**Kick-off: low blower cooler for server processors**

Our 1U server customers want to fit a 205 W processor in chassis whose own fans can't push enough air through a passive heat sink. We need a blower CPU cooler for the LGA 3647 narrow socket. Plan on 30,000 a year.

**Room**
- At most 27 mm above the processor's lid; the 1U cover fixes this.
- 80 mm across, between the memory modules, and 110 mm front to rear. The lead may leave this space.
- At most 500 g without the processor.

**Socket**
- Package 56.5 x 76 mm, lid 50 x 70 mm.
- Two M4 loading studs, 34.3 mm either side of the middle. The socket's springs pull on them with 900 N in all.
- Two M4 steadying studs at opposite corners, 67 x 96 mm apart. Guide posts of two sizes at the other corners, 67.6 x 95 mm apart; they need openings of 7.4 x 9.4 mm and 6 mm.
- The processor goes down together with the cooler, and must fit only one way round.

**Performance**
- Lid at most 85 °C at 205 W, with 35 °C air at the cooler.
- Continuous running for five years.
- Warm air leaves toward the rear.
- Supply and speed control from a four-wire PWM fan header, 12 V, 2 A.

**Service**
- A worn blower is changed with an ordinary cross-head screwdriver, without breaking the thermal joint.
- The fasteners on the studs are turned with a T30 driver, at 1.4 N m.
- Nothing may drop into the server when fasteners are undone.

**Safety and cost**
- Plastics to flame class UL 94 V-0.
- Factory cost of at most €40, tooling excluded.

Processes and suppliers are open.

**Design reasoning**

## What 27 mm has to hold

The height must hold a heat spreader, fins and a blower, and it has to be shared out first. There are three load cases:

- **Heat:** 205 W into 35 °C air leaves 50 K between air and lid.
- **Clamping:** 900 N at two studs that stand 9.3 mm outside the lid's edges.
- **Service:** the blower comes off alone; the heat sink comes off with the processor.

## Where the air comes in

| Layout | Result at the brief's limits |
|---|---|
| Blower on the fins, air taken from above | The impeller's eye has about 1,050 mm² open around its hub. A slit of that area around a 50 mm inlet is 1,050 / (π x 50) = 6.7 mm high. That is the whole height of the fins. |
| Blower beside the fins | A 79 mm blower leaves 31 mm of length for fins. Tall fins could recover the area, but they would stand about 40 mm from the lid's middle, and all the heat would have to go to one end. |
| **Blower on the fins, air drawn up through them** | No gap is needed under the cover, and both short ends serve as intakes. Chosen. |

The stack above the lid is 0.1 mm of grease, 3 mm of chamber, 1.2 mm of base, 6.5 mm of fins, 0.5 mm of shroud and 15 mm of blower. The wire clip stands 0.1 mm higher, which makes 26.4 mm.

The blower covers the two loading studs. One that fitted between their nuts would be about 60 mm wide, with an impeller near 49 mm instead of 65 mm. At equal speed its pressure would fall to (49/65)² = 57%. I keep the large blower and accept that it must come off before the heat sink can.

## Spreading 205 W under low fins

A solid copper spreader of the same 3 mm is too thin. With the base plate it carries 102 W each way over roughly 20 mm of a 56 x 4.2 mm section: 102 x 0.02 / (390 x 0.000235) = 22 K. At 5 mm it would weigh 251 g against 85 g for a vapour chamber. That takes the cooler from 428 g to about 595 g, and takes 2 mm from the fins. A bought vapour chamber, 100 x 56 x 3 mm, does the job.

The fins are 0.3 mm copper at 1.1 mm pitch, 69 across. Their sides and flanges give about 0.070 m². At about 119 W/m²K for laminar flow in 0.8 mm gaps, the fins stand 205 / (0.070 x 119) = 25 K above the air. At 1.3 mm pitch, with 59 fins, that would be 36 K, and the lid would reach about 91 °C. Aluminium would be nearly as good at this height, but needs plating before it can be soldered. The cost aim decides how they are made: fins cut from a block would turn 73% of its copper into chips, so they are stamped from strip.

## Carrying 900 N past the air

The 1.2 mm copper base can't take the bending from the studs. A steel cross bar, 10 x 4 mm, lies on it between the front and rear fins. If the lid pushes back evenly, the moment at the middle is 450 x (34.3 - 12.5) = 9,810 N mm. The bar alone then sees 9,810 / 26.7 = 368 MPa. Drawn C45 yields at about 500 MPa; soft mild steel would bend.

The fins start 9 mm from the centre line. This leaves a 4 mm duct on each side of the bar, by which the outer channels reach the inlet.

All four nuts are alike. The bar's seats are 1 mm thick, and 1 mm washers lift the corner nuts to the same height. Each nut floats 4 mm, so it can ride up on its stud's tip while the cooler seats. A ring under the base keeps it captive.

## The blower as a replaceable unit

A sheet-metal shroud closes the fins into ducts and carries the blower on four M2.5 screws, so one part does both jobs. The screws engage 2.9 mm of solder nut. Push-on washers keep them in the housing.

The 65 mm impeller has 31 forward-curved blades. At 7,000 rpm its tips run at 23.8 m/s, and in 70 °C air ρu² = 1.03 x 23.8² = 580 Pa, which is the order of pressure that narrow fin channels need. It clears the floor plate by 0.5 mm and the scroll's tongue by about 1.5 mm. The floor plate also shuts the shroud's two driver holes off from the scroll.

The fins' 0.8 mm gaps cost some air flow. At 6 l/s, air passes them at 9.3 m/s for about 35 mm, and its friction is 12 x 0.00002 x 9.3 x 0.035 / 0.0008² = 122 Pa. In 1 mm gaps it would be 74 Pa. If the blower's pressure falls evenly from 580 Pa to nothing at 9.9 l/s, it loses 59 Pa for each l/s. The extra 48 Pa then cost at most 48 / 59 = 0.8 l/s, which leaves 5.2 l/s.

Five years of continuous running calls for ball bearings. The motor is a bought 12 V, 19 W unit.

## Lowering the processor with the cooler

A moulded carrier snaps onto the base and holds the processor by its ends. Its hooks stand at different places on the two sides, and two keys enter the package's notches, so it goes together only one way round. The two guide holes differ in size and key the cooler to the socket.

## Materials and processes at 30,000 a year

| Piece | Material | Process and what it asks |
|---|---|---|
| Base plate | copper, 1.2 mm | pierced and blanked; rounded corners |
| Cross bar | C45, nickel plated | sawn from bright bar, milled, drilled; seats open at the ends |
| Fin packs | copper, 0.3 mm | stamped and zipped; flanges reach the next fin |
| Shroud | DC01, 0.5 mm, nickel plated | progressive die; holes near a bend are cut on through it |
| Nuts | C10C, nickel plated | cold headed, groove rolled, tapped |
| Carrier | polycarbonate V-0 | two-plate mould; slots beside the arms let steel form the barbs |
| Housing, impeller | PBT-GF30 V-0 | two-plate moulds; draft, straight pull |
| Inlet plate | galvanised steel, 0.5 mm | compound die |
| Driver board | FR4 | etched, placed, reflowed |
| Wire clip | stainless 304, 0.3 mm | stamped, feet folded at assembly |
| Label | coated polyimide film V-0 | die cut |

No mould needs a side slide, which serves the cost aim. The chamber, motor, screws, solder nuts, washers, rings, screw retainers, plug and grease are bought.

## Order of assembly

1. Solder the small nuts into the shroud.
2. Stack chamber, base, bar, fins and shroud, and reflow them together with a lower-melting solder.
3. Fit the washers and captive nuts, then the rings from below.
4. Solder the board to the stator and the lead to the board. Bond the impeller to the rotor, balance it, and bond the motor into the housing.
5. Clip the lead, bond the inlet plate in, fit the label, screws and retainers.
6. Print the grease, snap the carrier on, screw the blower on and fit the plug.

At the server the blower comes off again while the processor is snapped in and the nuts are run down.

## Check against the brief

| Target | Verdict |
|---|---|
| 27 mm above the lid | Met: 26.4 mm |
| 80 x 110 mm | Met: 79 x 108 mm |
| 500 g | Met: 428 g |
| Lid 85 °C with 35 °C air | Not shown: about 84 °C on estimate. At an estimated 5.2 l/s the air warms by 35 K. With the fins 25 K above it on log mean, their base stands 35 / (1 - e^(-35/25)) = 46 K above the incoming air. 35 + 46 + about 3 (grease, chamber, base) = 84. The 1 K in hand covers exhaust drawn back in only up to about 3% of the air. Air flow and temperature to be tested before release; if they fall short, the blower must move more air. |
| 900 N clamping | Met for the bar by the sum above, if the lid pushes back evenly: 368 MPa. The chamber's strength under the bar is to be tested |
| Socket fit, one way round | Keyed; stud, post, key and latch places to be confirmed with the socket's drawing |
| Five years' running | To be tested |
| Air out to the rear | Met: the blower's outlet faces +y, the rear |
| 12 V, 2 A header | Current met by the motor's rating: 19 / 12 = 1.6 A; speed control to be tested |
| Blower changed alone | Met: four cross-head screws; the grease joint stays closed |
| T30 at 1.4 N m | Drive fits; torque to be tested |
| Nothing drops | Met: nuts and screws are captive |
| V-0 plastics | Met for carrier, housing, impeller, plug, screw retainers and label. The retainers are bought in a V-0 nylon and the label is cut from V-0 polyimide film, both at a somewhat higher price, as plain PA6 and PET fall short of V-0. To be confirmed for the lead's insulation, the driver board, the motor's insulator and the screws' nylon patches |
| €40 | Not costed; suppliers' prices to be added up before release. Strip fins, slide-free moulds and the double-duty shroud serve it |

Weak spots:

- Half the air enters at the rear, under the outlet. Any exhaust drawn back in raises the lid's temperature further. This stays open: it has to be measured in a customer's chassis, and may need a baffle between outlet and intake, which isn't in the model yet.
- Changing the processor means removing the blower first, which I accept.

design.py (build123d, millimetres) builds the pieces and their assembly, and ends with product, the parts list, where each made piece names the folder of its shop programs. Its other words: bodies: what moves as one, the first standing still; joins: how the copies of a body hold; joints: a tree, each at 0 in the pose drawn; flexible: thin and springy; stops: copies that meet at the end of a range; cables: drawn only; order: each copy with the way it comes from, and how far; show: about six seconds of the product at work; stands: false if it is held, hung or bolted down; mounted: what a wall, door or bench holds; set: formed after fitting; prop: only held or worked on; hosted: borne by the machine named in part_of; part_of: the larger machine; carries: the load of its use; yearly: how many are made in a year; spec: the ratings, loads, sizes and flows of such a product; tools: tool points with their payload.

FILE: design.py
"""1U blower cooler for a 205 W processor in the LGA 3647 narrow socket.

Air is sucked in at both ends of the fins, rises through the shroud into the impeller, and leaves toward +y.
"""
from math import copysign, cos, pi, radians, sin, tan

from build123d import *


# Heat sink: x and y from its middle, heights from the top of the base plate
LENGTH, WIDTH = 108, 79
BASE_W, BASE_T, BASE_CHAMFER, BASE_R = 77.8, 1.2, 4, 1.5
CORNER_NUTS = [(-33.5, -48), (33.5, 48)]  # on the M4 studs of the LGA 3647 narrow bolster; confirm all stud and post places with its drawing
MIDDLE_NUTS = [(-34.3, 0), (34.3, 0)]  # its two loading studs, under the blower
NUTS = CORNER_NUTS + MIDDLE_NUTS
NUT_HOLE = 6.3
OVAL_AT, OVAL_W, OVAL_L = (33.8, -47.5), 7.4, 9.4  # LGA 3647 large guide post
GUIDE_AT, GUIDE_D = (-33.8, 47.5), 6  # LGA 3647 small guide post
END_NOTCH_W, END_NOTCH = 48, 1.5
HOOK_X, HOOK_NOTCH_W = 36, 4
HOOK_Y = {1: 37.5, -1: 35}  # by side: they differ, so that the carrier goes on one way round only
BAR_L, BAR_W, BAR_H, BAR_HOLE, BAR_SEAT_W = 77.5, 10, 4, 6.5, 8.2
CHAMBER_W, CHAMBER_L, CHAMBER_T, CHAMBER_R, FILL_Y = 56, 100, 2, 4, -30
PEDESTAL, PEDESTAL_R = 1, 10  # leaves the lid's corners free for a blade that parts the grease
GREASE_T = 0.1
CPU_W, CPU_L, CPU_T = 56.5, 76, 1.7  # LGA 3647 package
KEY_X, KEY_NOTCH_W, KEY_NOTCH, PIN_1_CHAMFER = 17, 2.4, 2, 2  # its key notches and pin 1 corner; confirm them with its drawing
LID_W, LID_L, LID_T, LID_R = 50, 70, 3, 3
CONTACT_Z = -BASE_T - CHAMBER_T - PEDESTAL
CPU_Z = CONTACT_Z - GREASE_T - LID_T - CPU_T

# Fins
FIN_T, FIN_PITCH, FIN_H = 0.3, 1.1, 6.5
MIDDLE_FINS, SIDE_FINS, SIDE_TO = 51, 9, 42.3
FIN_FROM = 9  # leaves a duct on each side of the cross bar, by which the outer fins feed the inlet
SCREW_ROOM, SCREW_RELIEF, HOOK_RELIEF = 3, 2.5, 2.2

# Shroud
SHROUD_T, SHROUD_BEND, SHROUD_R = 0.5, 0.5, 1.5
SHROUD_Z = FIN_H + SHROUD_T
NOSE_W, SKIRT_L = 56, 80.6
SKIRT_Z, SKIRT_NOTCH_Z, SKIRT_NOTCH_MIDDLE, SKIRT_NOTCH_END = -2, -0.3, 19, 3.5
TAB_W, TAB_GAP, TAB_ROOT, TAB_WINDOW_Z = 6.5, 0.8, 37, 4
TAB_TIP = 38.4  # stops short of the skirt's bend
ACCESS_D, ACCESS_SLOT, ACCESS_Z = 9, 4.5, 5.5
INLET_D = 50
SCREW_D, SCREW_PITCH, SCREW_L = 2.5, 0.45, 14
BUSH_D, BUSH_H, SPIGOT_D, SPIGOT_H, SPIGOT_HOLE = 5.1, 1.5, 3.5, 1.4, 3.6  # M2.5 solder nuts
HEAD_D, HEAD_H, CROSS_L, CROSS_W = 5, 2.1, 2.7, 0.6  # ISO 7045 M2.5

# Captive nuts
NUT_D, NUT_H, NUT_EDGE, CUP_D, CUP_FLOOR_D, CUP_H = 7.8, 5.8, 0.3, 6.8, 6.2, 1.2
LOBE_OUT, LOBE_IN, LOBE_H = 5.6, 4.1, 2.8  # ISO 10664 size 30
SHANK_D, SHANK_L, STUD_D, STUD_PITCH = 6, 7.8, 4, 0.7
WASHER_D, WASHER_T = 8, 1
GROOVE_D, GROOVE_W, RING_WIRE, RING_GAP = 5.2, 0.9, 0.8, 1  # DIN 7993 A6
NUT_FLOAT = 4  # each nut rides up on its stud's tip while the cooler seats, and is run on or off by itself
RING_Z = -BASE_T - NUT_FLOAT - RING_WIRE / 2
GROOVE_Z = RING_Z - WASHER_T - GROOVE_W / 2

# Processor carrier: heights from its plate's underside
CARRIER_Z, CARRIER_T, CARRIER_W, CARRIER_END_W, CARRIER_WALL_H = -4.5, 1.2, 72, 47, 4.3
CARRIER_L, WING_X, WING_Y = 80, 29, 52
FINGER_X, PAD_L, PAD_W, PAD_Y, CORNER_PAD = 38.2, 3.4, 1.6, 7, (24.8, -52.8)
ARM_T, ARM_GAP, CATCH, LEAD_IN, BARB_H, BARB_LAND, SLOT_W = 1.1, 0.1, 0.5, 0.6, 1.6, 0.2, 1.1
HOOK_W, HOOK_GAP, NECK_L, LUG_L, RELEASE_H = 3, 0.4, 4.5, 3, 2.5
LATCH_W, LATCH_GAP, BRIDGE_L, BRIDGE_W = 6, 0.1, 22, 2.4  # in the reliefs at the LGA 3647 socket's ends; confirm them with its drawing
LID_PLAY, LEDGE_T, LEDGE_GAP, LEDGE_CHAMFER, KEY_H = 0.6, 1.3, 0.1, 0.7, 1
PRY_W, PRY_L, PIN_1_MARK, PIN_1_R = 6, 7, (-18, 45), 2
BASE_Z = BARB_H + LATCH_GAP - CPU_Z

# Blower: x and y from the motor's axis, heights from the shroud; places are (degrees, radius)
HUB = (2, 0.5)
BLOWER_H, TOP_T, WALL, DRAFT = 15, 2.5, 1.8, 1
SCROLL = [(143, 43), (176, 40.2), (-144, 39.2), (-108, 39.3), (-72, 38.8), (-20, 37.6), (33, 36)]
OUTLET = [(41.5, 42), (88, 38.4), (129, 46.7)]
EARS = [(33, 39.5), (-73, 42.6), (-144.5, 43), (142, 47.5)]
EAR_D, EAR_BLEND, LIP_R, EDGE_R = 7.6, 3, 1.2, 0.3
SINK_D, SINK_H, SCREW_HOLE = 6, 3.3, 3.1
EAR_CORE_D, SEAT_T, INSIDE_R = 5.2, 2, 0.6
RETAINER_D, RETAINER_BORE, RETAINER_T, RETAINER_Z = 4.4, 2.42, 0.4, 3
RECESS_H, RECESS_R, RECESS_FROM, RECESS_TO, RIB_W = 0.5, 1.8, 20.7, 39.2, 4.6
LABEL_D, LABEL_T, LABEL_SEAT = 33, 0.2, 35.5
CHANNEL_ANGLE, CHANNEL_W, CHANNEL_H, CHANNEL_FROM, CHANNEL_LAND = 165, 5.8, 1.7, 10, 1.5
CLIP_AT, CLIP_W, CLIP_T, CLIP_R, CLIP_SPAN, CLIP_Z = 35.2, 2.6, 0.3, 1.5, 5.9, 14.8
CLIP_SLOT, CLIP_POCKET = (3.6, 10.4), (5.6, 12.6)
CLIP_FOOT, CLIP_FOOT_R = 1.2, 0.3
PINCH = 1.1  # between the clip and a rib under it: grips the wires against a pull
POCKET_D, POCKET_Z, BOSS_D, BOSS_Z, SHOULDER_D = 32, 13.5, 11.5, 10, 13.2
PLATE_T, PLATE_LIP, PLATE_PLAY = 0.5, 0.8, 0.15  # the inlet plate, let into the housing's foot
CEILING = BLOWER_H - TOP_T

# Motor, board and impeller
TUBE_D, TUBE_TOP, BEARING_D, BEARING_TOP, MOTOR_PLAY = 8.5, 14.6, 7, 13.5, 0.06
STATOR_D, CORE_Z, CORE_H, AIR_GAP = 26, 3.6, 6, 0.4
ROTOR_D, ROTOR_Z, ROTOR_H, CUP_T, SHAFT_D, SHAFT_L, SHAFT_COLLAR, SHAFT_RING_T = 31, 2, 7.8, 0.8, 3, 12.5, 5, 0.6
BOND = 0.15  # gaps for epoxy
PEGS, PEG_AT, PEG_D, CUP_HOLE = 3, 9, 2.4, 2.8  # the impeller's drive pegs fill every other hole of the rotor's cup; the rest vent the motor
BOARD_D, BOARD_HOLE, BOARD_T, BOARD_Z = 30.5, 12.2, 0.8, 10.6
LEAD_HOLE, PIN_D, PIN_L = 1, 0.7, 2.6
WIRE_PADS = [(11.8, y) for y in (3, 1, -1, -3)]  # ground, 12 V, tachometer, PWM
COIL_PADS = [(-7.3, 5), (-7.9, 7.2), (-10.2, 6.6)]  # phases U, V, W
IMPELLER_D, IMPELLER_T, TIP_GAP, BACK_GAP, RIM_BORE, BACK_D = 65, 1.2, 0.5, 0.8, 61, 59.8
BLADES, BLADE_T, BLADE_TIP_T, BLADE_DRAFT = 31, 1.3, 1.05, 0.75
BLADE = [(0, 22.5), (2.5, 27), (-3, 31.8)]  # forward-curved, turning clockwise
HUB_T, HUB_HOLE, SEAT_H, SEAT_RIBS, SEAT_RIB_W = 1.4, 6, 5, 6, 1.5
BLADE_Z = PLATE_T + TIP_GAP
RIM_Z, BACK_Z = BLADE_Z + IMPELLER_T, CEILING - BACK_GAP - IMPELLER_T

# Lead
WIRE_D, TWIST = 1.3, 28
COLOURS = ["black", "red", "yellow", "blue"]
LEAD = [(-50.5, 9.5, 20), (-67, 6.2, 15), (-89.5, 1.4, 7), (-112.5, 0.9, -1), (-142, 1.5, -7)]
LEAD += [(-168, 16, -8), (-190, 38, -8), (-209, 18, -8), (-209, -24, -8)]  # 250 long in all
PLUG_AT, PLUG_L, PLUG_W, PLUG_H = (-209, -36), 12.8, 10.7, 4.9  # four-wire PWM fan plug
PLUG_PITCH, HEADER_TAB_W, HEADER_TAB_AT, PLUG_PLAY, PLUG_RIB, PLUG_RIB_L = 2.54, 5.08, 2.3, 0.15, 0.9, 7  # for the header Molex 47053-1000
CONTACTS = [((1.5 - k) * PLUG_PITCH, PLUG_H + PLUG_PLAY - HEADER_TAB_AT) for k in range(4)]  # pin 1 is on the right as the plug goes on, ribs up

ON_FLOOR = (Align.CENTER, Align.CENTER, Align.MIN)
HANGING = (Align.CENTER, Align.CENTER, Align.MAX)


def polar(angle, radius):
    return radius * cos(radians(angle)), radius * sin(radians(angle))


def four(x, y):
    return [(x, y), (-x, y), (-x, -y), (x, -y)]


EAR_AT = [polar(*ear) for ear in EARS]
SCREWS = [(HUB[0] + x, HUB[1] + y) for x, y in EAR_AT]
TABS = [SCREWS[0], SCREWS[3]]


def fin_outline(end, open_to, screws, notch=()):
    """A fin's corners and its flanges: along the foot, but for the notch (from, to); on top from open_to on, but for the relief under the screws."""
    low, high, feet = min(screws) - SCREW_ROOM, max(screws) + SCREW_ROOM, [FIN_FROM, *notch, end]
    corners = [(FIN_FROM, 0), *zip(sorted(2 * notch), (0, HOOK_RELIEF, HOOK_RELIEF, 0)), (end, 0), (end, FIN_H),
               (high, FIN_H), (high, FIN_H - SCREW_RELIEF), (low, FIN_H - SCREW_RELIEF), (low, FIN_H), (FIN_FROM, FIN_H)]
    tops = [((a, FIN_H), (b, FIN_H)) for a, b in ((high + 1, end - 2), (open_to, low - 1))]
    return corners, [((a, 0), (b, 0)) for a, b in zip(feet[::2], feet[1::2])] + tops


MIDDLE_FIN = fin_outline(LENGTH / 2, INLET_D / 2, [-SCREWS[1][1]])
SIDE_FIN = fin_outline(SIDE_TO, FIN_FROM + 2, [abs(SCREWS[k][1]) for k in (0, 2, 3)], (HOOK_Y[-1] - HOOK_NOTCH_W / 2, HOOK_Y[1] + HOOK_NOTCH_W / 2))


def fin_pack(corners, flanges, count):
    """Zipper fins, stacked along z."""
    with BuildPart() as pack:
        with BuildSketch(*[Plane.XY.offset(k * FIN_PITCH) for k in range(count)]):
            Polygon(*corners, align=None)
        extrude(amount=FIN_T)
        for (start, y), (end, _) in flanges:
            with Locations((start, max(y - FIN_T, 0))):
                Box(end - start, FIN_T, (count - 1) * FIN_PITCH + FIN_T, align=Align.MIN)
    return pack.part


def make_middle_fins():
    return fin_pack(*MIDDLE_FIN, MIDDLE_FINS)


def make_side_fins():
    return fin_pack(*SIDE_FIN, SIDE_FINS)


def base_outline():
    """Corners (x, y, radius), anticlockwise, with notches for the carrier's walls and hooks."""
    x, y, corners = BASE_W / 2, LENGTH / 2, []
    for side, hook in HOOK_Y.items():
        half = [(-END_NOTCH_W / 2, -y, 0.5), (-END_NOTCH_W / 2, END_NOTCH - y, 0.5), (END_NOTCH_W / 2, END_NOTCH - y, 0.5), (END_NOTCH_W / 2, -y, 0.5), (x, -y, BASE_R)]
        for low in (-hook - HOOK_NOTCH_W / 2, hook - HOOK_NOTCH_W / 2):
            half += [(x, low, 0.6), (HOOK_X, low, 0.6), (HOOK_X, low + HOOK_NOTCH_W, 0.6), (x, low + HOOK_NOTCH_W, 0.6)]
        half += [(x, y - BASE_CHAMFER, BASE_R), (x - BASE_CHAMFER, y, BASE_R)]
        corners += [(side * u, side * v, radius) for u, v, radius in half]
    return corners


def make_base_plate():
    with BuildPart() as base:
        with BuildSketch() as plan:
            Polygon(*[corner[:2] for corner in base_outline()], align=None)
            for x, y, radius in base_outline():
                fillet(plan.vertices().sort_by_distance((x, y))[0], radius)
            with Locations(NUTS):
                Circle(NUT_HOLE / 2, mode=Mode.SUBTRACT)
            with Locations(GUIDE_AT):
                Circle(GUIDE_D / 2, mode=Mode.SUBTRACT)
            with Locations(OVAL_AT):
                SlotOverall(OVAL_L, OVAL_W, rotation=90, mode=Mode.SUBTRACT)
        extrude(amount=-BASE_T)
    return base.part


def make_cross_bar():  # lies between the fin packs and leads the middle nuts' load, in steel, to where the chamber bears on the processor
    with BuildPart() as bar:
        Box(BAR_L, BAR_W, BAR_H, align=ON_FLOOR)
        with BuildSketch(Plane.XY.offset(WASHER_T)):  # the nuts' seats, open to the ends
            with Locations([(x + copysign(BAR_W / 2, x), y) for x, y in MIDDLE_NUTS]):
                SlotCenterToCenter(BAR_W, BAR_SEAT_W)
        extrude(amount=BAR_H, mode=Mode.SUBTRACT)
        with Locations(MIDDLE_NUTS):
            Hole(BAR_HOLE / 2)
    return bar.part


def make_vapour_chamber():
    with BuildPart() as chamber:
        with BuildSketch():
            RectangleRounded(CHAMBER_W, CHAMBER_L, CHAMBER_R)
        extrude(amount=-CHAMBER_T)
        with BuildSketch(Plane.XY.offset(-CHAMBER_T - PEDESTAL)):
            RectangleRounded(LID_W, LID_L, PEDESTAL_R)
        extrude(amount=PEDESTAL)
        with Locations((CHAMBER_W / 2, FILL_Y, -CHAMBER_T / 2)):  # pinched fill tube
            Cylinder(0.8, 8, rotation=(0, 90, 0))
    return chamber.part


def make_shroud():
    with BuildPart() as shroud:
        with BuildSketch(Plane.XZ) as section:
            with Locations((0, SKIRT_Z)):
                Rectangle(WIDTH, SHROUD_Z - SKIRT_Z, align=(Align.CENTER, Align.MIN))
                fillet(section.vertices().group_by(Axis.Y)[-1], SHROUD_BEND + SHROUD_T)
            with Locations((0, FIN_H)):
                RectangleRounded(WIDTH - 2 * SHROUD_T, 4 * FIN_H, SHROUD_BEND, align=(Align.CENTER, Align.MAX), mode=Mode.SUBTRACT)
        extrude(amount=LENGTH / 2, both=True)
        with BuildSketch() as plan:
            Rectangle(WIDTH + 2, SKIRT_L)
            Rectangle(NOSE_W, LENGTH)
            fillet(plan.vertices().filter_by_position(Axis.X, -NOSE_W / 2, NOSE_W / 2), SHROUD_R)
            with Locations(HUB):
                Circle(INLET_D / 2, mode=Mode.SUBTRACT)
        extrude(amount=2 * SHROUD_Z, both=True, mode=Mode.INTERSECT)
        for y, length in ((0, SKIRT_NOTCH_MIDDLE), (-SKIRT_L / 2, 2 * SKIRT_NOTCH_END), (SKIRT_L / 2, 2 * SKIRT_NOTCH_END)):
            with Locations((0, y, SKIRT_NOTCH_Z)):
                Box(WIDTH, length, SHROUD_Z, align=HANGING, mode=Mode.SUBTRACT)
        for x, y in MIDDLE_NUTS:  # the driver's way to the middle nuts, cut on through the bend
            with Locations((x, y, ACCESS_Z)):
                Cylinder(ACCESS_D / 2, SHROUD_Z, align=ON_FLOOR, mode=Mode.SUBTRACT)
            with Locations((copysign(WIDTH / 2, x), y, ACCESS_Z)):
                Box(ACCESS_D, ACCESS_SLOT, SHROUD_Z, align=ON_FLOOR, mode=Mode.SUBTRACT)
        for x, y in TABS:  # a U-shaped slot leaves a flat tab under each outermost ear
            with Locations((copysign(WIDTH / 2, x), y, TAB_WINDOW_Z)):
                Box(WIDTH - 2 * TAB_ROOT, TAB_W + 2 * TAB_GAP, SHROUD_Z, align=ON_FLOOR, mode=Mode.SUBTRACT)
            with Locations((copysign(TAB_ROOT, x), y, FIN_H)):
                Box(2 * (TAB_TIP - TAB_ROOT), TAB_W, SHROUD_T, align=ON_FLOOR)
        with Locations([(x, y, SHROUD_Z) for x, y in SCREWS]):
            Hole(SPIGOT_HOLE / 2, SHROUD_T)
    return shroud.part


def make_solder_nut():
    """Its shoulder lies under the shroud, so that the screw's pull doesn't load the solder."""
    with BuildPart() as nut:
        Cylinder(BUSH_D / 2, BUSH_H, align=HANGING)
        Cylinder(SPIGOT_D / 2, SPIGOT_H, align=ON_FLOOR)
        Hole(SCREW_D / 2)
    return nut.part


def six_lobes():
    with BuildSketch() as star:
        Polygon(*[polar(30 * k, LOBE_IN / 2 - 0.15 if k % 2 else LOBE_OUT / 2 + 0.38) for k in range(12)], align=None)
        fillet(star.vertices().sort_by_distance((0, 0))[6:], 0.4)
        fillet(star.vertices().sort_by_distance((0, 0))[:6], 1.1)
    return star.sketch


def make_nut():
    with BuildPart() as nut:
        Cylinder(NUT_D / 2, NUT_H, align=ON_FLOOR)
        fillet(nut.edges().filter_by(GeomType.CIRCLE), NUT_EDGE)
        Cylinder(SHANK_D / 2, SHANK_L, align=HANGING)
        with Locations((0, 0, NUT_H)):
            Cone(CUP_FLOOR_D / 2, CUP_D / 2, CUP_H, align=HANGING, mode=Mode.SUBTRACT)
        with BuildSketch(Plane.XY.offset(NUT_H - CUP_H)):
            add(six_lobes())
        extrude(amount=-LOBE_H, mode=Mode.SUBTRACT)
        with BuildSketch(Plane.XY.offset(GROOVE_Z)):
            Circle(SHANK_D)
            Circle(GROOVE_D / 2, mode=Mode.SUBTRACT)
        extrude(amount=GROOVE_W, mode=Mode.SUBTRACT)
        Hole(STUD_D / 2)
    return nut.part


def disc(outside, bore, height):
    with BuildPart() as part:
        Cylinder(outside / 2, height, align=ON_FLOOR)
        if bore:
            Hole(bore / 2)
    return part.part


def make_washer():
    return disc(WASHER_D, SHANK_D + 0.1, WASHER_T)


def make_retaining_ring():
    with BuildPart() as ring:
        Torus((GROOVE_D + RING_WIRE) / 2, RING_WIRE / 2)
        Box(SHANK_D, RING_GAP, 2 * RING_WIRE, align=(Align.MIN, Align.CENTER, Align.CENTER), mode=Mode.SUBTRACT)
    return ring.part


# The carrier's snaps: (width, height of the catch, places). Each place is on the edge that it catches, with x pointing away from that edge
HOOK = (HOOK_W, HOOK_GAP - CARRIER_Z, [Pos(side * HOOK_X, end * y) * Rot(0, 0, 90 - 90 * side) for side, y in HOOK_Y.items() for end in (-1, 1)])
LATCH = (LATCH_W, CARRIER_Z + CARRIER_T - CPU_Z + LATCH_GAP, [Pos(0, end * CPU_L / 2, CARRIER_T) * Rot(0, 0, 90 * end) * Rot(180, 0, 0) for end in (-1, 1)])
ARM_X = 2 * ARM_GAP


def snap_arm(width, catch):
    tip = catch + BARB_H
    with BuildPart() as arm:
        with BuildSketch(Plane.XZ):
            Polygon((ARM_X, 0), (ARM_X + ARM_T, 0), (ARM_T, tip), (LEAD_IN, tip), (-CATCH, catch + BARB_LAND), (-CATCH, catch), (ARM_GAP, catch), align=None)
        extrude(amount=width / 2, both=True)
        with BuildSketch():
            Rectangle(4 * ARM_T, width)
        extrude(amount=tip, taper=DRAFT, mode=Mode.INTERSECT)
    return arm.part

def make_carrier():
    """Each hook stands on a neck and each latch on a bridge, which twist so that the short arms needn't bend."""
    substrate, outward = CPU_Z + CPU_T - CARRIER_Z, (Align.MIN, Align.CENTER)
    with BuildPart() as carrier:
        with BuildSketch():
            Rectangle(CARRIER_END_W, LENGTH)
            Rectangle(CARRIER_W, CARRIER_L)
            with PolarLocations(0, 2):  # wings beside the corner nuts
                Polygon((0, 0), (WING_X, 0), (WING_X, WING_Y), (CARRIER_END_W / 2, LENGTH / 2), align=None)
            with Locations([(side * HOOK_X, end * (y - (NECK_L + LUG_L) / 2)) for side, y in HOOK_Y.items() for end in (-1, 1)]):
                Rectangle(2 * (FINGER_X - HOOK_X), HOOK_W + NECK_L + LUG_L)
            offset(amount=2 * INSIDE_R)  # out and in again: rounds the inside corners
            offset(amount=-2 * INSIDE_R)
            RectangleRounded(LID_W + LID_PLAY, LID_L + LID_PLAY, LID_R, mode=Mode.SUBTRACT)
            with Locations(MIDDLE_NUTS):
                Circle(ACCESS_D / 2, mode=Mode.SUBTRACT)
            with Locations([place * Pos(ARM_X - SLOT_W / 2, 0) for place in HOOK[2]]):
                SlotOverall(HOOK_W + 2 * NECK_L, SLOT_W, rotation=90, mode=Mode.SUBTRACT)
            with Locations([(0, end * (CPU_L / 2 + ARM_X + y)) for y in (-SLOT_W / 2, BRIDGE_W + SLOT_W / 2) for end in (-1, 1)]):
                SlotOverall(BRIDGE_L, SLOT_W, mode=Mode.SUBTRACT)
            with Locations(PIN_1_MARK):
                RegularPolygon(PIN_1_R, 3, rotation=180, mode=Mode.SUBTRACT)
        extrude(amount=CARRIER_T)
        with Locations(Pos(-LID_W / 2, LID_L / 2) * Rot(0, 0, 135)):  # a channel that leads a blade over the lid's pin 1 corner
            Box(4 * PRY_L, PRY_W, CARRIER_T, align=ON_FLOOR, mode=Mode.SUBTRACT)
            Box(PRY_L, PRY_W + 2 * LEDGE_T, CARRIER_T, align=(*outward, Align.MAX))
        with BuildSketch():  # the ledge centres the lid and backs the substrate; it stays above the socket's walls
            RectangleRounded(LID_W + LID_PLAY + 2 * LEDGE_T, LID_L + LID_PLAY + 2 * LEDGE_T, LID_R + LEDGE_T)
            RectangleRounded(LID_W + LID_PLAY, LID_L + LID_PLAY, LID_R, mode=Mode.SUBTRACT)
        extrude(amount=substrate + LEDGE_GAP, taper=DRAFT)
        chamfer(carrier.faces().sort_by(Axis.Z)[0].inner_wires()[0].edges(), LEDGE_CHAMFER)
        with BuildSketch():  # keys in the package's notches
            with Locations([(KEY_X, end * (CPU_L - KEY_NOTCH + LID_PLAY / 2) / 2) for end in (-1, 1)]):
                Rectangle(KEY_NOTCH_W - 2 * LID_PLAY, KEY_NOTCH - LID_PLAY / 2)
        extrude(amount=substrate - KEY_H, taper=DRAFT)
        with BuildSketch(Plane.XY.offset(CARRIER_T)):  # end walls, in the base plate's notches
            with GridLocations(0, LENGTH - CARRIER_T, 1, 2):
                Rectangle(CARRIER_END_W, CARRIER_T)
        extrude(amount=CARRIER_WALL_H - CARRIER_T, taper=DRAFT)
        with BuildSketch():  # pads that bear on the base plate
            with Locations(four(FINGER_X - PAD_L / 2, PAD_Y) + [CORNER_PAD, (-CORNER_PAD[0], -CORNER_PAD[1])]):
                RectangleRounded(PAD_L, PAD_W, INSIDE_R)
        extrude(amount=-BASE_T - CARRIER_Z, taper=DRAFT)
        for width, catch, places in (HOOK, LATCH):  # hooks for the base plate and latches for the processor
            with Locations(places):
                add(snap_arm(width, catch))
        with Locations(HOOK[2]), Locations((ARM_X, 0)):  # pressed inward, these tabs rock the hooks open
            Box(ARM_T, HOOK_W, RELEASE_H, align=(*outward, Align.MAX))
    return carrier.part


def make_processor():
    with BuildPart() as processor:
        with BuildSketch() as plan:
            Rectangle(CPU_W, CPU_L)
            chamfer(plan.vertices().sort_by_distance((-CPU_W, CPU_L))[0], PIN_1_CHAMFER)
            with Locations((KEY_X, -CPU_L / 2), (KEY_X, CPU_L / 2)):
                Rectangle(KEY_NOTCH_W, 2 * KEY_NOTCH, mode=Mode.SUBTRACT)
        extrude(amount=CPU_T)
        with BuildSketch(Plane.XY.offset(CPU_T)):
            RectangleRounded(LID_W, LID_L, LID_R)
        extrude(amount=LID_T)
    return processor.part


def make_grease_pad():
    with BuildPart() as grease:
        with BuildSketch():
            RectangleRounded(LID_W - 2, LID_L - 2, PEDESTAL_R - 1)
        extrude(amount=-GREASE_T)
    return grease.part


def scroll_plan():
    wall, lip = [polar(*place) for place in SCROLL], [polar(*place) for place in OUTLET]
    with BuildSketch() as plan:
        with BuildLine():
            for k in range(0, len(wall) - 1, 2):
                ThreePointArc(*wall[k:k + 3])
            Line(wall[-1], lip[0])
            ThreePointArc(*lip)
            Line(lip[-1], wall[0])
        make_face()
    return plan.sketch


def plate_plan(inset):
    with BuildSketch() as plan:
        add(scroll_plan())
        offset(amount=-inset - LIP_R, kind=Kind.INTERSECTION)
        offset(amount=LIP_R)
    return plan.sketch


def make_inlet_plate():  # the scroll's floor: it shuts off the driver holes in the shroud, and guards the blades while the blower is off
    with BuildPart() as plate:
        extrude(plate_plan(PLATE_LIP + PLATE_PLAY), PLATE_T)
        Hole(INLET_D / 2)
    return plate.part


def scroll_room():
    """The inside of the housing, open below and through the outlet. It widens clockwise from the tongue."""
    wall = [polar(angle, radius - WALL) for angle, radius in SCROLL]
    mouth = [Vector(polar(*place)) + (side * WALL, 2 * WALL) for place, side in zip(OUTLET, (-1, 0, 1))]
    with BuildPart() as room:
        with BuildSketch() as plan:
            with BuildLine():
                Spline(*wall)
                Line(wall[-1], mouth[0])
                ThreePointArc(*mouth)
                Line(mouth[-1], wall[0])
            make_face()
            fillet(plan.vertices(), WALL)
        extrude(amount=CEILING, taper=DRAFT)
        fillet(room.edges().group_by(Axis.Z)[-1], INSIDE_R)
        Cylinder(POCKET_D / 2, POCKET_Z, align=ON_FLOOR)
        fillet(room.edges().group_by(Axis.Z)[-1], INSIDE_R)
        with BuildSketch():
            with Locations(EAR_AT):
                Circle(EAR_CORE_D / 2)
        extrude(amount=BLOWER_H - SINK_H - SEAT_T, taper=DRAFT)
        extrude(plate_plan(PLATE_LIP), PLATE_T)
    return room.part


def recesses():
    with BuildSketch() as plan:
        add(scroll_plan())
        offset(amount=-RIB_W, kind=Kind.INTERSECTION)
        Circle(RECESS_TO, mode=Mode.INTERSECT)
        Circle(RECESS_FROM, mode=Mode.SUBTRACT)
        with PolarLocations(0, 3, CHANNEL_ANGLE, 180):
            Rectangle(LENGTH, RIB_W, mode=Mode.SUBTRACT)
        with PolarLocations(CLIP_AT, 1, CHANNEL_ANGLE):
            Rectangle(2 * CLIP_AT, CHANNEL_W + 2 * CHANNEL_LAND, mode=Mode.SUBTRACT)
            RectangleRounded(CLIP_POCKET[0] + 2 * CHANNEL_LAND, CLIP_POCKET[1] + 2 * CHANNEL_LAND, CHANNEL_LAND, mode=Mode.SUBTRACT)
        offset(amount=-RECESS_R)
        offset(amount=RECESS_R)
    return plan.sketch


def make_blower_housing():
    top = Plane.XY.offset(BLOWER_H)
    along_channel = top.rotated((0, 0, CHANNEL_ANGLE))
    with BuildPart() as housing:
        with BuildSketch():
            add(scroll_plan())
            for angle, radius in EARS:
                with PolarLocations(radius - EAR_D / 2, 1, angle):
                    SlotOverall(2 * EAR_D, EAR_D)
            offset(amount=EAR_BLEND)  # out and in again: blends the ears, and rounds the outlet's corners
            offset(amount=-EAR_BLEND - LIP_R)
            offset(amount=LIP_R + BLOWER_H * tan(radians(DRAFT)))
        extrude(amount=BLOWER_H, taper=DRAFT)
        fillet(housing.faces().sort_by(Axis.Z)[-1].edges(), EDGE_R)
        add(scroll_room(), mode=Mode.SUBTRACT)
        with Locations((0, 0, BOSS_Z)):
            Cone(BOSS_D / 2 - 0.1, BOSS_D / 2, POCKET_Z - BOSS_Z, align=ON_FLOOR)
        with Locations((0, 0, POCKET_Z)):  # the board is bedded in epoxy between this shoulder and the stator's collar
            Cylinder(SHOULDER_D / 2, POCKET_Z - BOARD_Z - BOARD_T - BOND, align=HANGING)
        with Locations(top):
            CounterBoreHole((TUBE_D + BOND) / 2, LABEL_SEAT / 2, LABEL_T)
        with Locations([(x, y, BLOWER_H) for x, y in EAR_AT]):
            Cone(SINK_D / 2 - 0.1, SINK_D / 2, SINK_H, align=HANGING, mode=Mode.SUBTRACT)
            Hole(SCREW_HOLE / 2)
        with BuildSketch(top):
            add(recesses())
        with BuildSketch(along_channel):
            with Locations((CLIP_AT, 0)):
                RectangleRounded(*CLIP_POCKET, 0.6)
        extrude(amount=-RECESS_H, mode=Mode.SUBTRACT)
        with BuildSketch(along_channel):
            with Locations((CHANNEL_FROM, 0)):
                Rectangle(CLIP_AT, CHANNEL_W, align=(Align.MIN, Align.CENTER))
        extrude(amount=-CHANNEL_H, mode=Mode.SUBTRACT)
        with Locations(along_channel * Pos(CLIP_AT, 0, -CHANNEL_H)):
            Box(CLIP_W, len(COLOURS) * WIRE_D, CLIP_Z - PINCH - BLOWER_H + CHANNEL_H, align=ON_FLOOR)
        with BuildSketch(along_channel):
            with Locations((CLIP_AT, 0)):
                Rectangle(*CLIP_SLOT)
                Rectangle(CLIP_SLOT[0], CHANNEL_W, mode=Mode.SUBTRACT)
        extrude(amount=-TOP_T, mode=Mode.SUBTRACT)
    return housing.part


def make_label():
    return disc(LABEL_D, 0, LABEL_T)


def make_wire_clip(folded=True):
    """A staple over the wires; its feet are folded under the channel's floor once it is in."""
    unfolded_foot = CLIP_FOOT + pi / 2 * (CLIP_FOOT_R + CLIP_T / 2) - CLIP_FOOT_R
    height = CLIP_Z - CEILING + (0 if folded else unfolded_foot)
    with BuildPart() as clip:
        with BuildSketch(Plane.YZ) as section:
            Rectangle(CLIP_SPAN, height, align=(Align.CENTER, Align.MAX))
            fillet(section.vertices().group_by(Axis.Y)[-1], CLIP_R)
            if folded:
                fillet(section.vertices().group_by(Axis.Y)[0], CLIP_FOOT_R)
            inside = section.face()
            offset(amount=CLIP_T, kind=Kind.INTERSECTION)
            add(inside, mode=Mode.SUBTRACT)
            with Locations((0, -height)):
                mouth = CLIP_SPAN - 2 * (CLIP_FOOT + CLIP_FOOT_R) if folded else 2 * CLIP_SPAN
                Rectangle(mouth, 1, align=(Align.CENTER, Align.MAX), mode=Mode.SUBTRACT)
        extrude(amount=CLIP_W / 2, both=True)
    return clip.part


def make_blower_screw():
    with BuildPart() as screw:
        Cylinder(HEAD_D / 2, HEAD_H, align=ON_FLOOR)
        fillet(screw.edges().sort_by(Axis.Z)[-1], HEAD_H / 2)
        with BuildSketch(Plane.XY.offset(HEAD_H)):
            Rectangle(CROSS_L, CROSS_W)
            Rectangle(CROSS_W, CROSS_L)
        extrude(amount=-HEAD_H / 2, mode=Mode.SUBTRACT)
        Cylinder(SCREW_D / 2, SCREW_L, align=HANGING)
    return screw.part


def make_screw_retainer():
    """Pushed onto a blower screw inside its ear: the screw can back out of the shroud, but stays in the housing."""
    return disc(RETAINER_D, RETAINER_BORE, RETAINER_T)


def make_motor_stator():
    """Bearing tube with two ball bearings, wound core, and the winding's three pins."""
    with BuildPart() as stator:
        with Locations((0, 0, CORE_Z)):
            Cylinder(STATOR_D / 2, CORE_H, align=ON_FLOOR)
            Cylinder(BOSS_D / 2, BOSS_Z - CORE_Z, align=ON_FLOOR)
            Cylinder(TUBE_D / 2, TUBE_TOP - CORE_Z, align=ON_FLOOR)
        with Locations([(x, y, CORE_Z + CORE_H) for x, y in COIL_PADS]):
            Cylinder(PIN_D / 2, PIN_L, align=ON_FLOOR)
        with BuildSketch(Plane.XY.offset(BOARD_Z)):  # the insulator's collar, which carries the board
            Circle(BOARD_HOLE / 2 + 1)
            Circle(BOARD_HOLE / 2, mode=Mode.SUBTRACT)
        extrude(amount=CORE_Z + CORE_H - BOARD_Z)
        with Locations((0, 0, TUBE_TOP)):
            CounterBoreHole((SHAFT_D + MOTOR_PLAY) / 2, BEARING_D / 2, TUBE_TOP - BEARING_TOP)
    return stator.part


def make_motor_rotor():
    """Steel cup with its ring magnet, shaft and retaining ring."""
    with BuildPart() as rotor:
        with Locations((0, 0, ROTOR_Z)):
            Cylinder(ROTOR_D / 2, ROTOR_H, align=ON_FLOOR)
        with Locations((0, 0, ROTOR_Z + ROTOR_H)):
            Hole(STATOR_D / 2 + AIR_GAP, ROTOR_H - CUP_T)
        with PolarLocations(PEG_AT, 2 * PEGS):
            Hole(CUP_HOLE / 2)
        with Locations((0, 0, ROTOR_Z)):
            Cylinder(SHAFT_COLLAR / 2, CORE_Z - MOTOR_PLAY - ROTOR_Z, align=ON_FLOOR)
            Cylinder(SHAFT_D / 2, SHAFT_L, align=ON_FLOOR)
        with Locations((0, 0, BEARING_TOP + MOTOR_PLAY)):
            Cylinder(SHAFT_COLLAR / 2, SHAFT_RING_T, align=ON_FLOOR)
    return rotor.part


def make_driver_board():
    with BuildPart() as board:
        add(disc(BOARD_D, BOARD_HOLE, BOARD_T))
        with Locations(WIRE_PADS + COIL_PADS):
            Hole(LEAD_HOLE / 2)
    return board.part


def blade_room():
    """What the mould's core forms: a disc for the rim, and a cone above it. The blades' tips outside the cone draw the other way."""
    with BuildPart() as room:
        Cylinder(IMPELLER_D, RIM_Z, align=ON_FLOOR)
        with Locations((0, 0, RIM_Z)):
            Cone(RIM_BORE / 2 - 0.1, BACK_D / 2, BACK_Z + IMPELLER_T - RIM_Z, align=ON_FLOOR)
    return room.part


def blade(z, thickness, height):
    with BuildPart() as part:
        with BuildSketch(Plane.XY.offset(z)):
            with BuildLine(mode=Mode.PRIVATE):
                camber = ThreePointArc(*[polar(*place) for place in BLADE])
            SlotArc(camber, thickness)
        extrude(amount=height, taper=BLADE_DRAFT)
    return part.part


def make_impeller():
    seat, floor, top = ROTOR_D / 2 + BOND, ROTOR_Z - IMPELLER_T, BACK_Z + IMPELLER_T
    with BuildPart() as impeller:
        with BuildSketch(Plane.XZ) as section:  # hub, back plate and rim
            Polygon((HUB_HOLE / 2, floor), (seat + HUB_T, floor), (seat + HUB_T + 0.2, BACK_Z), (IMPELLER_D / 2, BACK_Z), (IMPELLER_D / 2, top),
                    (seat + 0.4, top), (seat + 0.25, ROTOR_Z + SEAT_H), (seat, ROTOR_Z + SEAT_H), (seat, ROTOR_Z), (HUB_HOLE / 2, ROTOR_Z), align=None)
            for corner in (floor, BACK_Z):
                fillet(section.vertices().sort_by_distance((seat + HUB_T, corner))[0], 2 * INSIDE_R)
            with Locations((RIM_BORE / 2, BLADE_Z)):
                Rectangle((IMPELLER_D - RIM_BORE) / 2, IMPELLER_T, align=Align.MIN)
        revolve()
        with PolarLocations(0, BLADES):
            add(blade(BACK_Z, BLADE_T, BLADE_Z - BACK_Z))
        add(blade_room(), mode=Mode.INTERSECT)
        with PolarLocations(0, BLADES):
            add(blade(RIM_Z, BLADE_TIP_T, top - RIM_Z))
        with Locations((0, 0, ROTOR_Z)):
            with PolarLocations(seat, SEAT_RIBS):  # they centre the rotor's cup while the epoxy sets
                Box(2 * BOND, SEAT_RIB_W, SEAT_H / 2, align=ON_FLOOR)
            with PolarLocations(PEG_AT, PEGS):
                Cylinder(PEG_D / 2, CUP_T, align=ON_FLOOR)
            with PolarLocations(PEG_AT, PEGS, 180 / PEGS):
                Hole(CUP_HOLE / 2)
    return impeller.part


def make_plug():
    """Lies along -x from its wire end. The header's tab, which spans pins 1 to 3, passes between the two ribs and rides over the ramp."""
    from_mouth = (Align.MIN, Align.CENTER, Align.MIN)
    with BuildPart() as plug:
        Box(PLUG_L, PLUG_W, PLUG_H, align=(Align.MAX, Align.CENTER, Align.MIN))
        with Locations((-PLUG_L, CONTACTS[1][0], PLUG_H)):
            with GridLocations(0, HEADER_TAB_W + 2 * PLUG_PLAY + PLUG_RIB, 1, 2):
                Box(PLUG_RIB_L, PLUG_RIB, PLUG_RIB, align=from_mouth)
            with Locations((2 * PLUG_RIB, 0)):
                Cylinder(PLUG_RIB / 2, HEADER_TAB_W, rotation=(90, 0, 0))
        with Locations([(-PLUG_L, y, z) for y, z in CONTACTS]):
            Box(PLUG_RIB_L, 1, 1, align=(Align.MIN, Align.CENTER, Align.CENTER), mode=Mode.SUBTRACT)
    return plug.part


SINK = Pos(0, 0, BASE_Z)
BLOWER = SINK * Pos(*HUB, SHROUD_Z)
CHANNEL = BLOWER * Rot(0, 0, CHANNEL_ANGLE)
PLUG = Pos(*PLUG_AT) * Rot(0, 0, 90)


def fin_place(x, way):
    """A pack whose first fin stands at x: its plates run along way * y, and follow each other along way * x."""
    return SINK * Location(Plane((x - way * FIN_T / 2, 0, 0), x_dir=(0, way, 0), z_dir=(way, 0, 0)))


def wire(k):
    """One of the four wires: from its pad, along the channel, and twisted with the others to its contact in the plug."""
    (u, v), lane, floor = WIRE_PADS[k], (1.5 - k) * (WIRE_D + 0.15), BLOWER_H - CHANNEL_H + WIRE_D / 2
    out, up = Vector(polar(CHANNEL_ANGLE, 1)), Vector(0, 0, 1)
    inside = [((u, v, BOARD_Z + BOARD_T), up), ((u + 3, lane, floor), out), ((CLIP_AT - 6, lane, floor), out),
              ((CLIP_AT, (1.5 - k) * WIRE_D, CLIP_Z - PINCH / 2), out), ((CLIP_AT + 5, lane, floor), out)]
    points = [((CHANNEL * Pos(place)).position, way) for place, way in inside]
    core = Spline(*[Vector(place) + (0, 0, BASE_Z) for place in LEAD])
    steps = round(4 * core.length / TWIST)
    for step in range(steps + 1):
        frame = Plane(core @ (step / steps), x_dir=up.cross(core % (step / steps)), z_dir=core % (step / steps))
        turn, radius = 90 * (step + k) + 45, 0.72 * WIRE_D
        points.append((frame.from_local_coords(polar(turn, radius)), (frame.from_local_coords((*polar(turn + 90, 2 * pi * radius), TWIST)) - frame.origin).normalized()))
    points.append(((PLUG * Pos(0, *CONTACTS[k])).position, Vector(0, -1, 0)))
    return {"d": WIRE_D, "finish": f"{COLOURS[k]} plastic", "through": [["frame", list(place), list(way)] for place, way in points]}

if __name__ == "__main__":
    side_fins, nut, washer, ring = make_side_fins(), make_nut(), make_washer(), make_retaining_ring()
    middle_fins, solder_nut, screw, retainer = make_middle_fins(), make_solder_nut(), make_blower_screw(), make_screw_retainer()
    last_middle = (MIDDLE_FINS - 1) / 2 * FIN_PITCH
    side_places = [fin_place(-way * first, way) for way in (-1, 1) for first in (last_middle + SIDE_FINS * FIN_PITCH, -last_middle - FIN_PITCH)]
    assembly = Compound(children=[
        SINK * make_base_plate(),  # Base plate-1
        SINK * Pos(0, 0, -BASE_T) * make_vapour_chamber(),  # Vapour chamber-1
        SINK * make_cross_bar(),  # Cross bar-1
        *[fin_place(-way * last_middle, way) * middle_fins for way in (-1, 1)],  # Middle fins
        *[place * side_fins for place in side_places],  # Side fins
        SINK * make_shroud(),  # Shroud-1
        *[SINK * Pos(x, y, FIN_H) * solder_nut for x, y in SCREWS],  # Solder nut
        *[SINK * Pos(x, y, WASHER_T) * nut for x, y in NUTS],  # Nut
        *[SINK * Pos(x, y) * washer for x, y in CORNER_NUTS],  # Washer
        *[SINK * Pos(x, y, RING_Z) * ring for x, y in NUTS],  # Retaining ring
        SINK * Pos(0, 0, CONTACT_Z) * make_grease_pad(),  # Grease pad-1
        SINK * Pos(0, 0, CARRIER_Z) * make_carrier(),  # Carrier-1
        SINK * Pos(0, 0, CPU_Z) * make_processor(),  # Processor-1
        BLOWER * make_blower_housing(),  # Blower housing-1
        CHANNEL * make_motor_stator(),  # Motor stator-1
        BLOWER * make_motor_rotor(),  # Motor rotor-1
        CHANNEL * Pos(0, 0, BOARD_Z) * make_driver_board(),  # Driver board-1
        BLOWER * make_impeller(),  # Impeller-1
        BLOWER * make_inlet_plate(),  # Inlet plate-1
        CHANNEL * Pos(CLIP_AT, 0, CLIP_Z) * make_wire_clip(),  # Wire clip-1
        BLOWER * Pos(0, 0, BLOWER_H - LABEL_T) * make_label(),  # Label-1
        *[BLOWER * Pos(x, y, BLOWER_H - SINK_H) * screw for x, y in EAR_AT],  # Blower screw
        *[BLOWER * Pos(x, y, RETAINER_Z) * retainer for x, y in EAR_AT],  # Screw retainer
        PLUG * make_plug(),  # Plug-1
    ])


def copies(name, count=4):
    return [f"{name}-{k + 1}" for k in range(count)]


UP, DOWN = [0, 0, 1], [0, 0, -1]
NUT_OFF = -360 * NUT_FLOAT / STUD_PITCH
MOTOR = "three-phase outer-rotor fan motor 31 x 13, two ball bearings, 12 V 19 W 7000 rpm, for a blower of 21 CFM 700 Pa"
product = {
    "name": "1U blower CPU cooler",
    "yearly": 30000,
    "pieces": {
        "Base plate": {"folder": "base_plate", "material": "copper", "finish": "copper"},
        "Cross bar": {"folder": "cross_bar", "material": "steel C45", "finish": "nickel"},
        "Middle fins": {"folder": "middle_fins", "material": "copper", "finish": "copper"},
        "Side fins": {"folder": "side_fins", "material": "copper", "finish": "copper"},
        "Shroud": {"folder": "shroud", "material": "steel DC01", "finish": "nickel"},
        "Nut": {"folder": "nut", "material": "cold-heading steel C10C", "finish": "nickel"},
        "Carrier": {"folder": "carrier", "material": "PC V0", "finish": "#262628 plastic"},
        "Blower housing": {"folder": "blower_housing", "material": "PBT-GF30 V0", "finish": "#2e2e31 plastic"},
        "Impeller": {"folder": "impeller", "material": "PBT-GF30 V0", "finish": "black plastic"},
        "Inlet plate": {"folder": "inlet_plate", "material": "galvanised steel DX51D", "finish": "zinc steel"},
        "Driver board": {"folder": "driver_board", "material": "FR4"},
        "Wire clip": {"folder": "wire_clip", "material": "stainless steel 304", "finish": "stainless steel", "set": True},
        "Label": {"folder": "label", "material": "polyimide V0", "finish": "#d0ced1 plastic"},
        "Vapour chamber": {"bought": "vapour chamber 100 x 56 x 3, sintered wick, water", "material": "copper", "finish": "copper", "grams": 85},
        "Grease pad": {"bought": "thermal grease, printed 68 x 48 x 0.1, 6 W/mK", "material": "silicone", "finish": "grey plastic", "grams": 0.8},
        "Processor": {"bought": "processor LGA 3647 205 W", "prop": True, "finish": "nickel", "grams": 110},
        "Motor stator": {"bought": MOTOR, "material": "steel", "finish": "brass", "grams": 18},
        "Motor rotor": {"bought": MOTOR, "material": "steel", "finish": "zinc steel", "grams": 14},
        "Blower screw": {"bought": f"captive pan head screw M{SCREW_D}x{SCREW_L}, head to ISO 7045, with a nylon locking patch, kept by its retainer", "material": "steel", "finish": "nickel",
                         "threads": [{"male": True, "d": SCREW_D, "pitch": SCREW_PITCH, "from": [0, 0, 0], "to": [0, 0, -SCREW_L]}]},
        "Solder nut": {"bought": "solder-in spacer nut M2.5, 5.1 x 1.5, spigot 3.5 x 1.4, tin plated", "material": "steel", "finish": "tin",
                       "threads": [{"male": False, "d": SCREW_D, "pitch": SCREW_PITCH, "from": [0, 0, SPIGOT_H], "to": [0, 0, -BUSH_H]}]},
        "Screw retainer": {"bought": "push-on retaining washer for an M2.5 captive screw, 4.4 x 0.4", "material": "PA6 V0", "finish": "white plastic"},
        "Washer": {"bought": "shim ring 6 x 8 x 1", "material": "steel", "finish": "blackened steel"},
        "Retaining ring": {"bought": "round wire snap ring DIN 7993 A6", "material": "spring steel", "finish": "blackened steel", "flexible": True},
        "Plug": {"bought": "4-pin PWM fan plug, 2.54 pitch, with crimp contacts", "material": "PA6 V0", "finish": "white plastic", "grams": 1},
    },
    "bodies": {"frame": ["Base plate-1"], "rotor": ["Motor rotor-1", "Impeller-1"], **{f"nut {k}": [f"Nut-{k}", f"Retaining ring-{k}"] for k in (1, 2, 3, 4)}},
    "joins": [
        *[[nut, "Shroud-1", "solder"] for nut in copies("Solder nut")],  # first, with tin-silver paste
        *[[piece, "Base plate-1", "solder"] for piece in ("Vapour chamber-1", "Cross bar-1")],  # then the whole heat sink at once, with tin-bismuth
        *[[fins, plate, "solder"] for fins in copies("Middle fins", 2) + copies("Side fins") for plate in ("Base plate-1", "Shroud-1")],
        *[[ring, nut, "snap"] for ring, nut in zip(copies("Retaining ring"), copies("Nut"))],
        ["Grease pad-1", "Vapour chamber-1", "glue"],  # a printed paste that sticks by itself
        ["Carrier-1", "Base plate-1", "snap"],
        ["Processor-1", "Carrier-1", "snap"],
        ["Grease pad-1", "Processor-1", "rests"],  # in service the socket's springs press them together
        ["Driver board-1", "Motor stator-1", "solder"],  # on the winding's three pins
        ["Motor stator-1", "Blower housing-1", "glue"],  # epoxy; the tube's shoulder sets it square
        ["Impeller-1", "Motor rotor-1", "glue"],
        ["Inlet plate-1", "Blower housing-1", "glue"],  # the bead seals the scroll; in service the plate is shut in between its rebate and the shroud
        ["Wire clip-1", "Blower housing-1", "crimp"],  # its feet are folded under the channel's floor
        ["Label-1", "Blower housing-1", "glue"],  # self-adhesive
        *[[retainer, screw, "press"] for retainer, screw in zip(copies("Screw retainer"), copies("Blower screw"))],
    ],
    "joints": [
        {"name": "blower", "type": "hinge", "on": "frame", "moves": "rotor", "at": list(BLOWER.position), "axis": DOWN},
        *[{"name": f"nut {k}", "type": "screw", "pitch": STUD_PITCH, "hosted": True, "on": "frame", "moves": f"nut {k}", "at": [x, y, BASE_Z], "axis": DOWN,
           "range": [NUT_OFF, 0]} for k, (x, y) in enumerate(CORNER_NUTS, 1)],
        # The middle nuts rise as far, but only with the blower off; here they only turn
        *[{"name": f"nut {k}", "type": "hinge", "on": "frame", "moves": f"nut {k}", "at": [x, y, BASE_Z], "axis": DOWN} for k, (x, y) in enumerate(MIDDLE_NUTS, 3)],
    ],
    "stops": [*[{"joint": f"nut {k}", "at": 0, "between": [f"Nut-{k}", f"Washer-{k}"]} for k in (1, 2)],
              *[{"joint": f"nut {k}", "at": NUT_OFF, "between": [f"Retaining ring-{k}", "Base plate-1"]} for k in (1, 2)]],
    "cables": [wire(k) for k in range(4)],  # 22 AWG, thin wall, 105 C: soldered to the board, led out through the housing, clipped, and then put in the plug
    "order": [
        {"put": ["Base plate-1"]},
        {"put": ["Vapour chamber-1"], "from": DOWN, "travel": 10},
        {"put": ["Cross bar-1"], "from": UP, "travel": 10},
        {"put": copies("Middle fins", 2), "from": UP, "travel": 15},
        {"put": copies("Side fins"), "from": UP, "travel": 15},
        {"group": "shroud", "steps": [
            {"put": ["Shroud-1"]},
            {"put": copies("Solder nut"), "from": DOWN, "travel": 12}]},
        {"put": ["@shroud"], "from": UP, "travel": 20},
        {"put": copies("Washer", 2), "from": UP, "travel": 15},
        {"put": copies("Nut"), "from": UP, "travel": 20},
        {"put": copies("Retaining ring"), "from": DOWN, "travel": 10},
        {"put": ["Grease pad-1"], "from": DOWN, "travel": 10},
        {"group": "package", "steps": [
            {"put": ["Carrier-1"]},
            {"put": ["Processor-1"], "from": DOWN, "travel": 15}]},
        {"put": ["@package"], "from": DOWN, "travel": 15},
        {"group": "motor", "steps": [
            {"put": ["Motor stator-1", "Motor rotor-1"]},
            {"put": ["Driver board-1"], "from": UP, "travel": 10},
            {"put": ["Impeller-1"], "from": DOWN, "travel": 20}]},
        {"group": "blower", "steps": [
            {"put": ["Blower housing-1"]},
            {"put": ["@motor"], "from": DOWN, "travel": 20},
            {"put": ["Wire clip-1"], "from": UP, "travel": 10},
            {"put": ["Inlet plate-1"], "from": DOWN, "travel": 10},
            {"put": ["Label-1"], "from": UP, "travel": 5},
            {"put": copies("Blower screw"), "from": UP, "travel": 20},
            {"put": copies("Screw retainer"), "from": DOWN, "travel": 10}]},
        {"put": ["@blower"], "from": UP, "travel": 20},
        {"put": ["Plug-1"], "from": UP, "travel": 10},
    ],
    "show": [
        {"move": {"nut 1": NUT_OFF, "nut 2": NUT_OFF}, "seconds": 0.7},
        {"move": {"nut 2": 0}, "seconds": 0.8},
        {"move": {"nut 1": 0}, "seconds": 0.8},
        {"move": {"blower": 2880}, "seconds": 4, "steady": True},
    ],
    "stands": False,
    "mounted": ["Nut-3", "Nut-4"],  # the corner nuts only steady it
    "carries": [{"on": ["Vapour chamber-1"], "newtons": 900, "way": UP}],  # the socket's springs pull on the middle nuts, and the processor pushes back
    "part_of": "1U server",
    "spec": {
        "size": [None, LENGTH, None],
        "grams": 428, "volts": 12, "watts": 19,
        "mates": [[nut, "M4"] for nut in copies("Nut")] + [["Base plate-1", "LGA 3647 narrow"], ["Plug-1", "4-wire PWM fan header"]],
        # Two lifts: the blower after its four screws, which uncovers the middle nuts; then the heat sink, by its skirts
        "swap": {"pull": UP, "grip": "Shroud-1", "tools": True, "undo": copies("Blower screw") + copies("Nut")[::-1]},
        "air": {"in": [0, -1, 0], "watts": 205, "rise": 35, "inlet": 35},  # about 5.2 l/s pass the fins; half of it enters at the +y end
    },
}
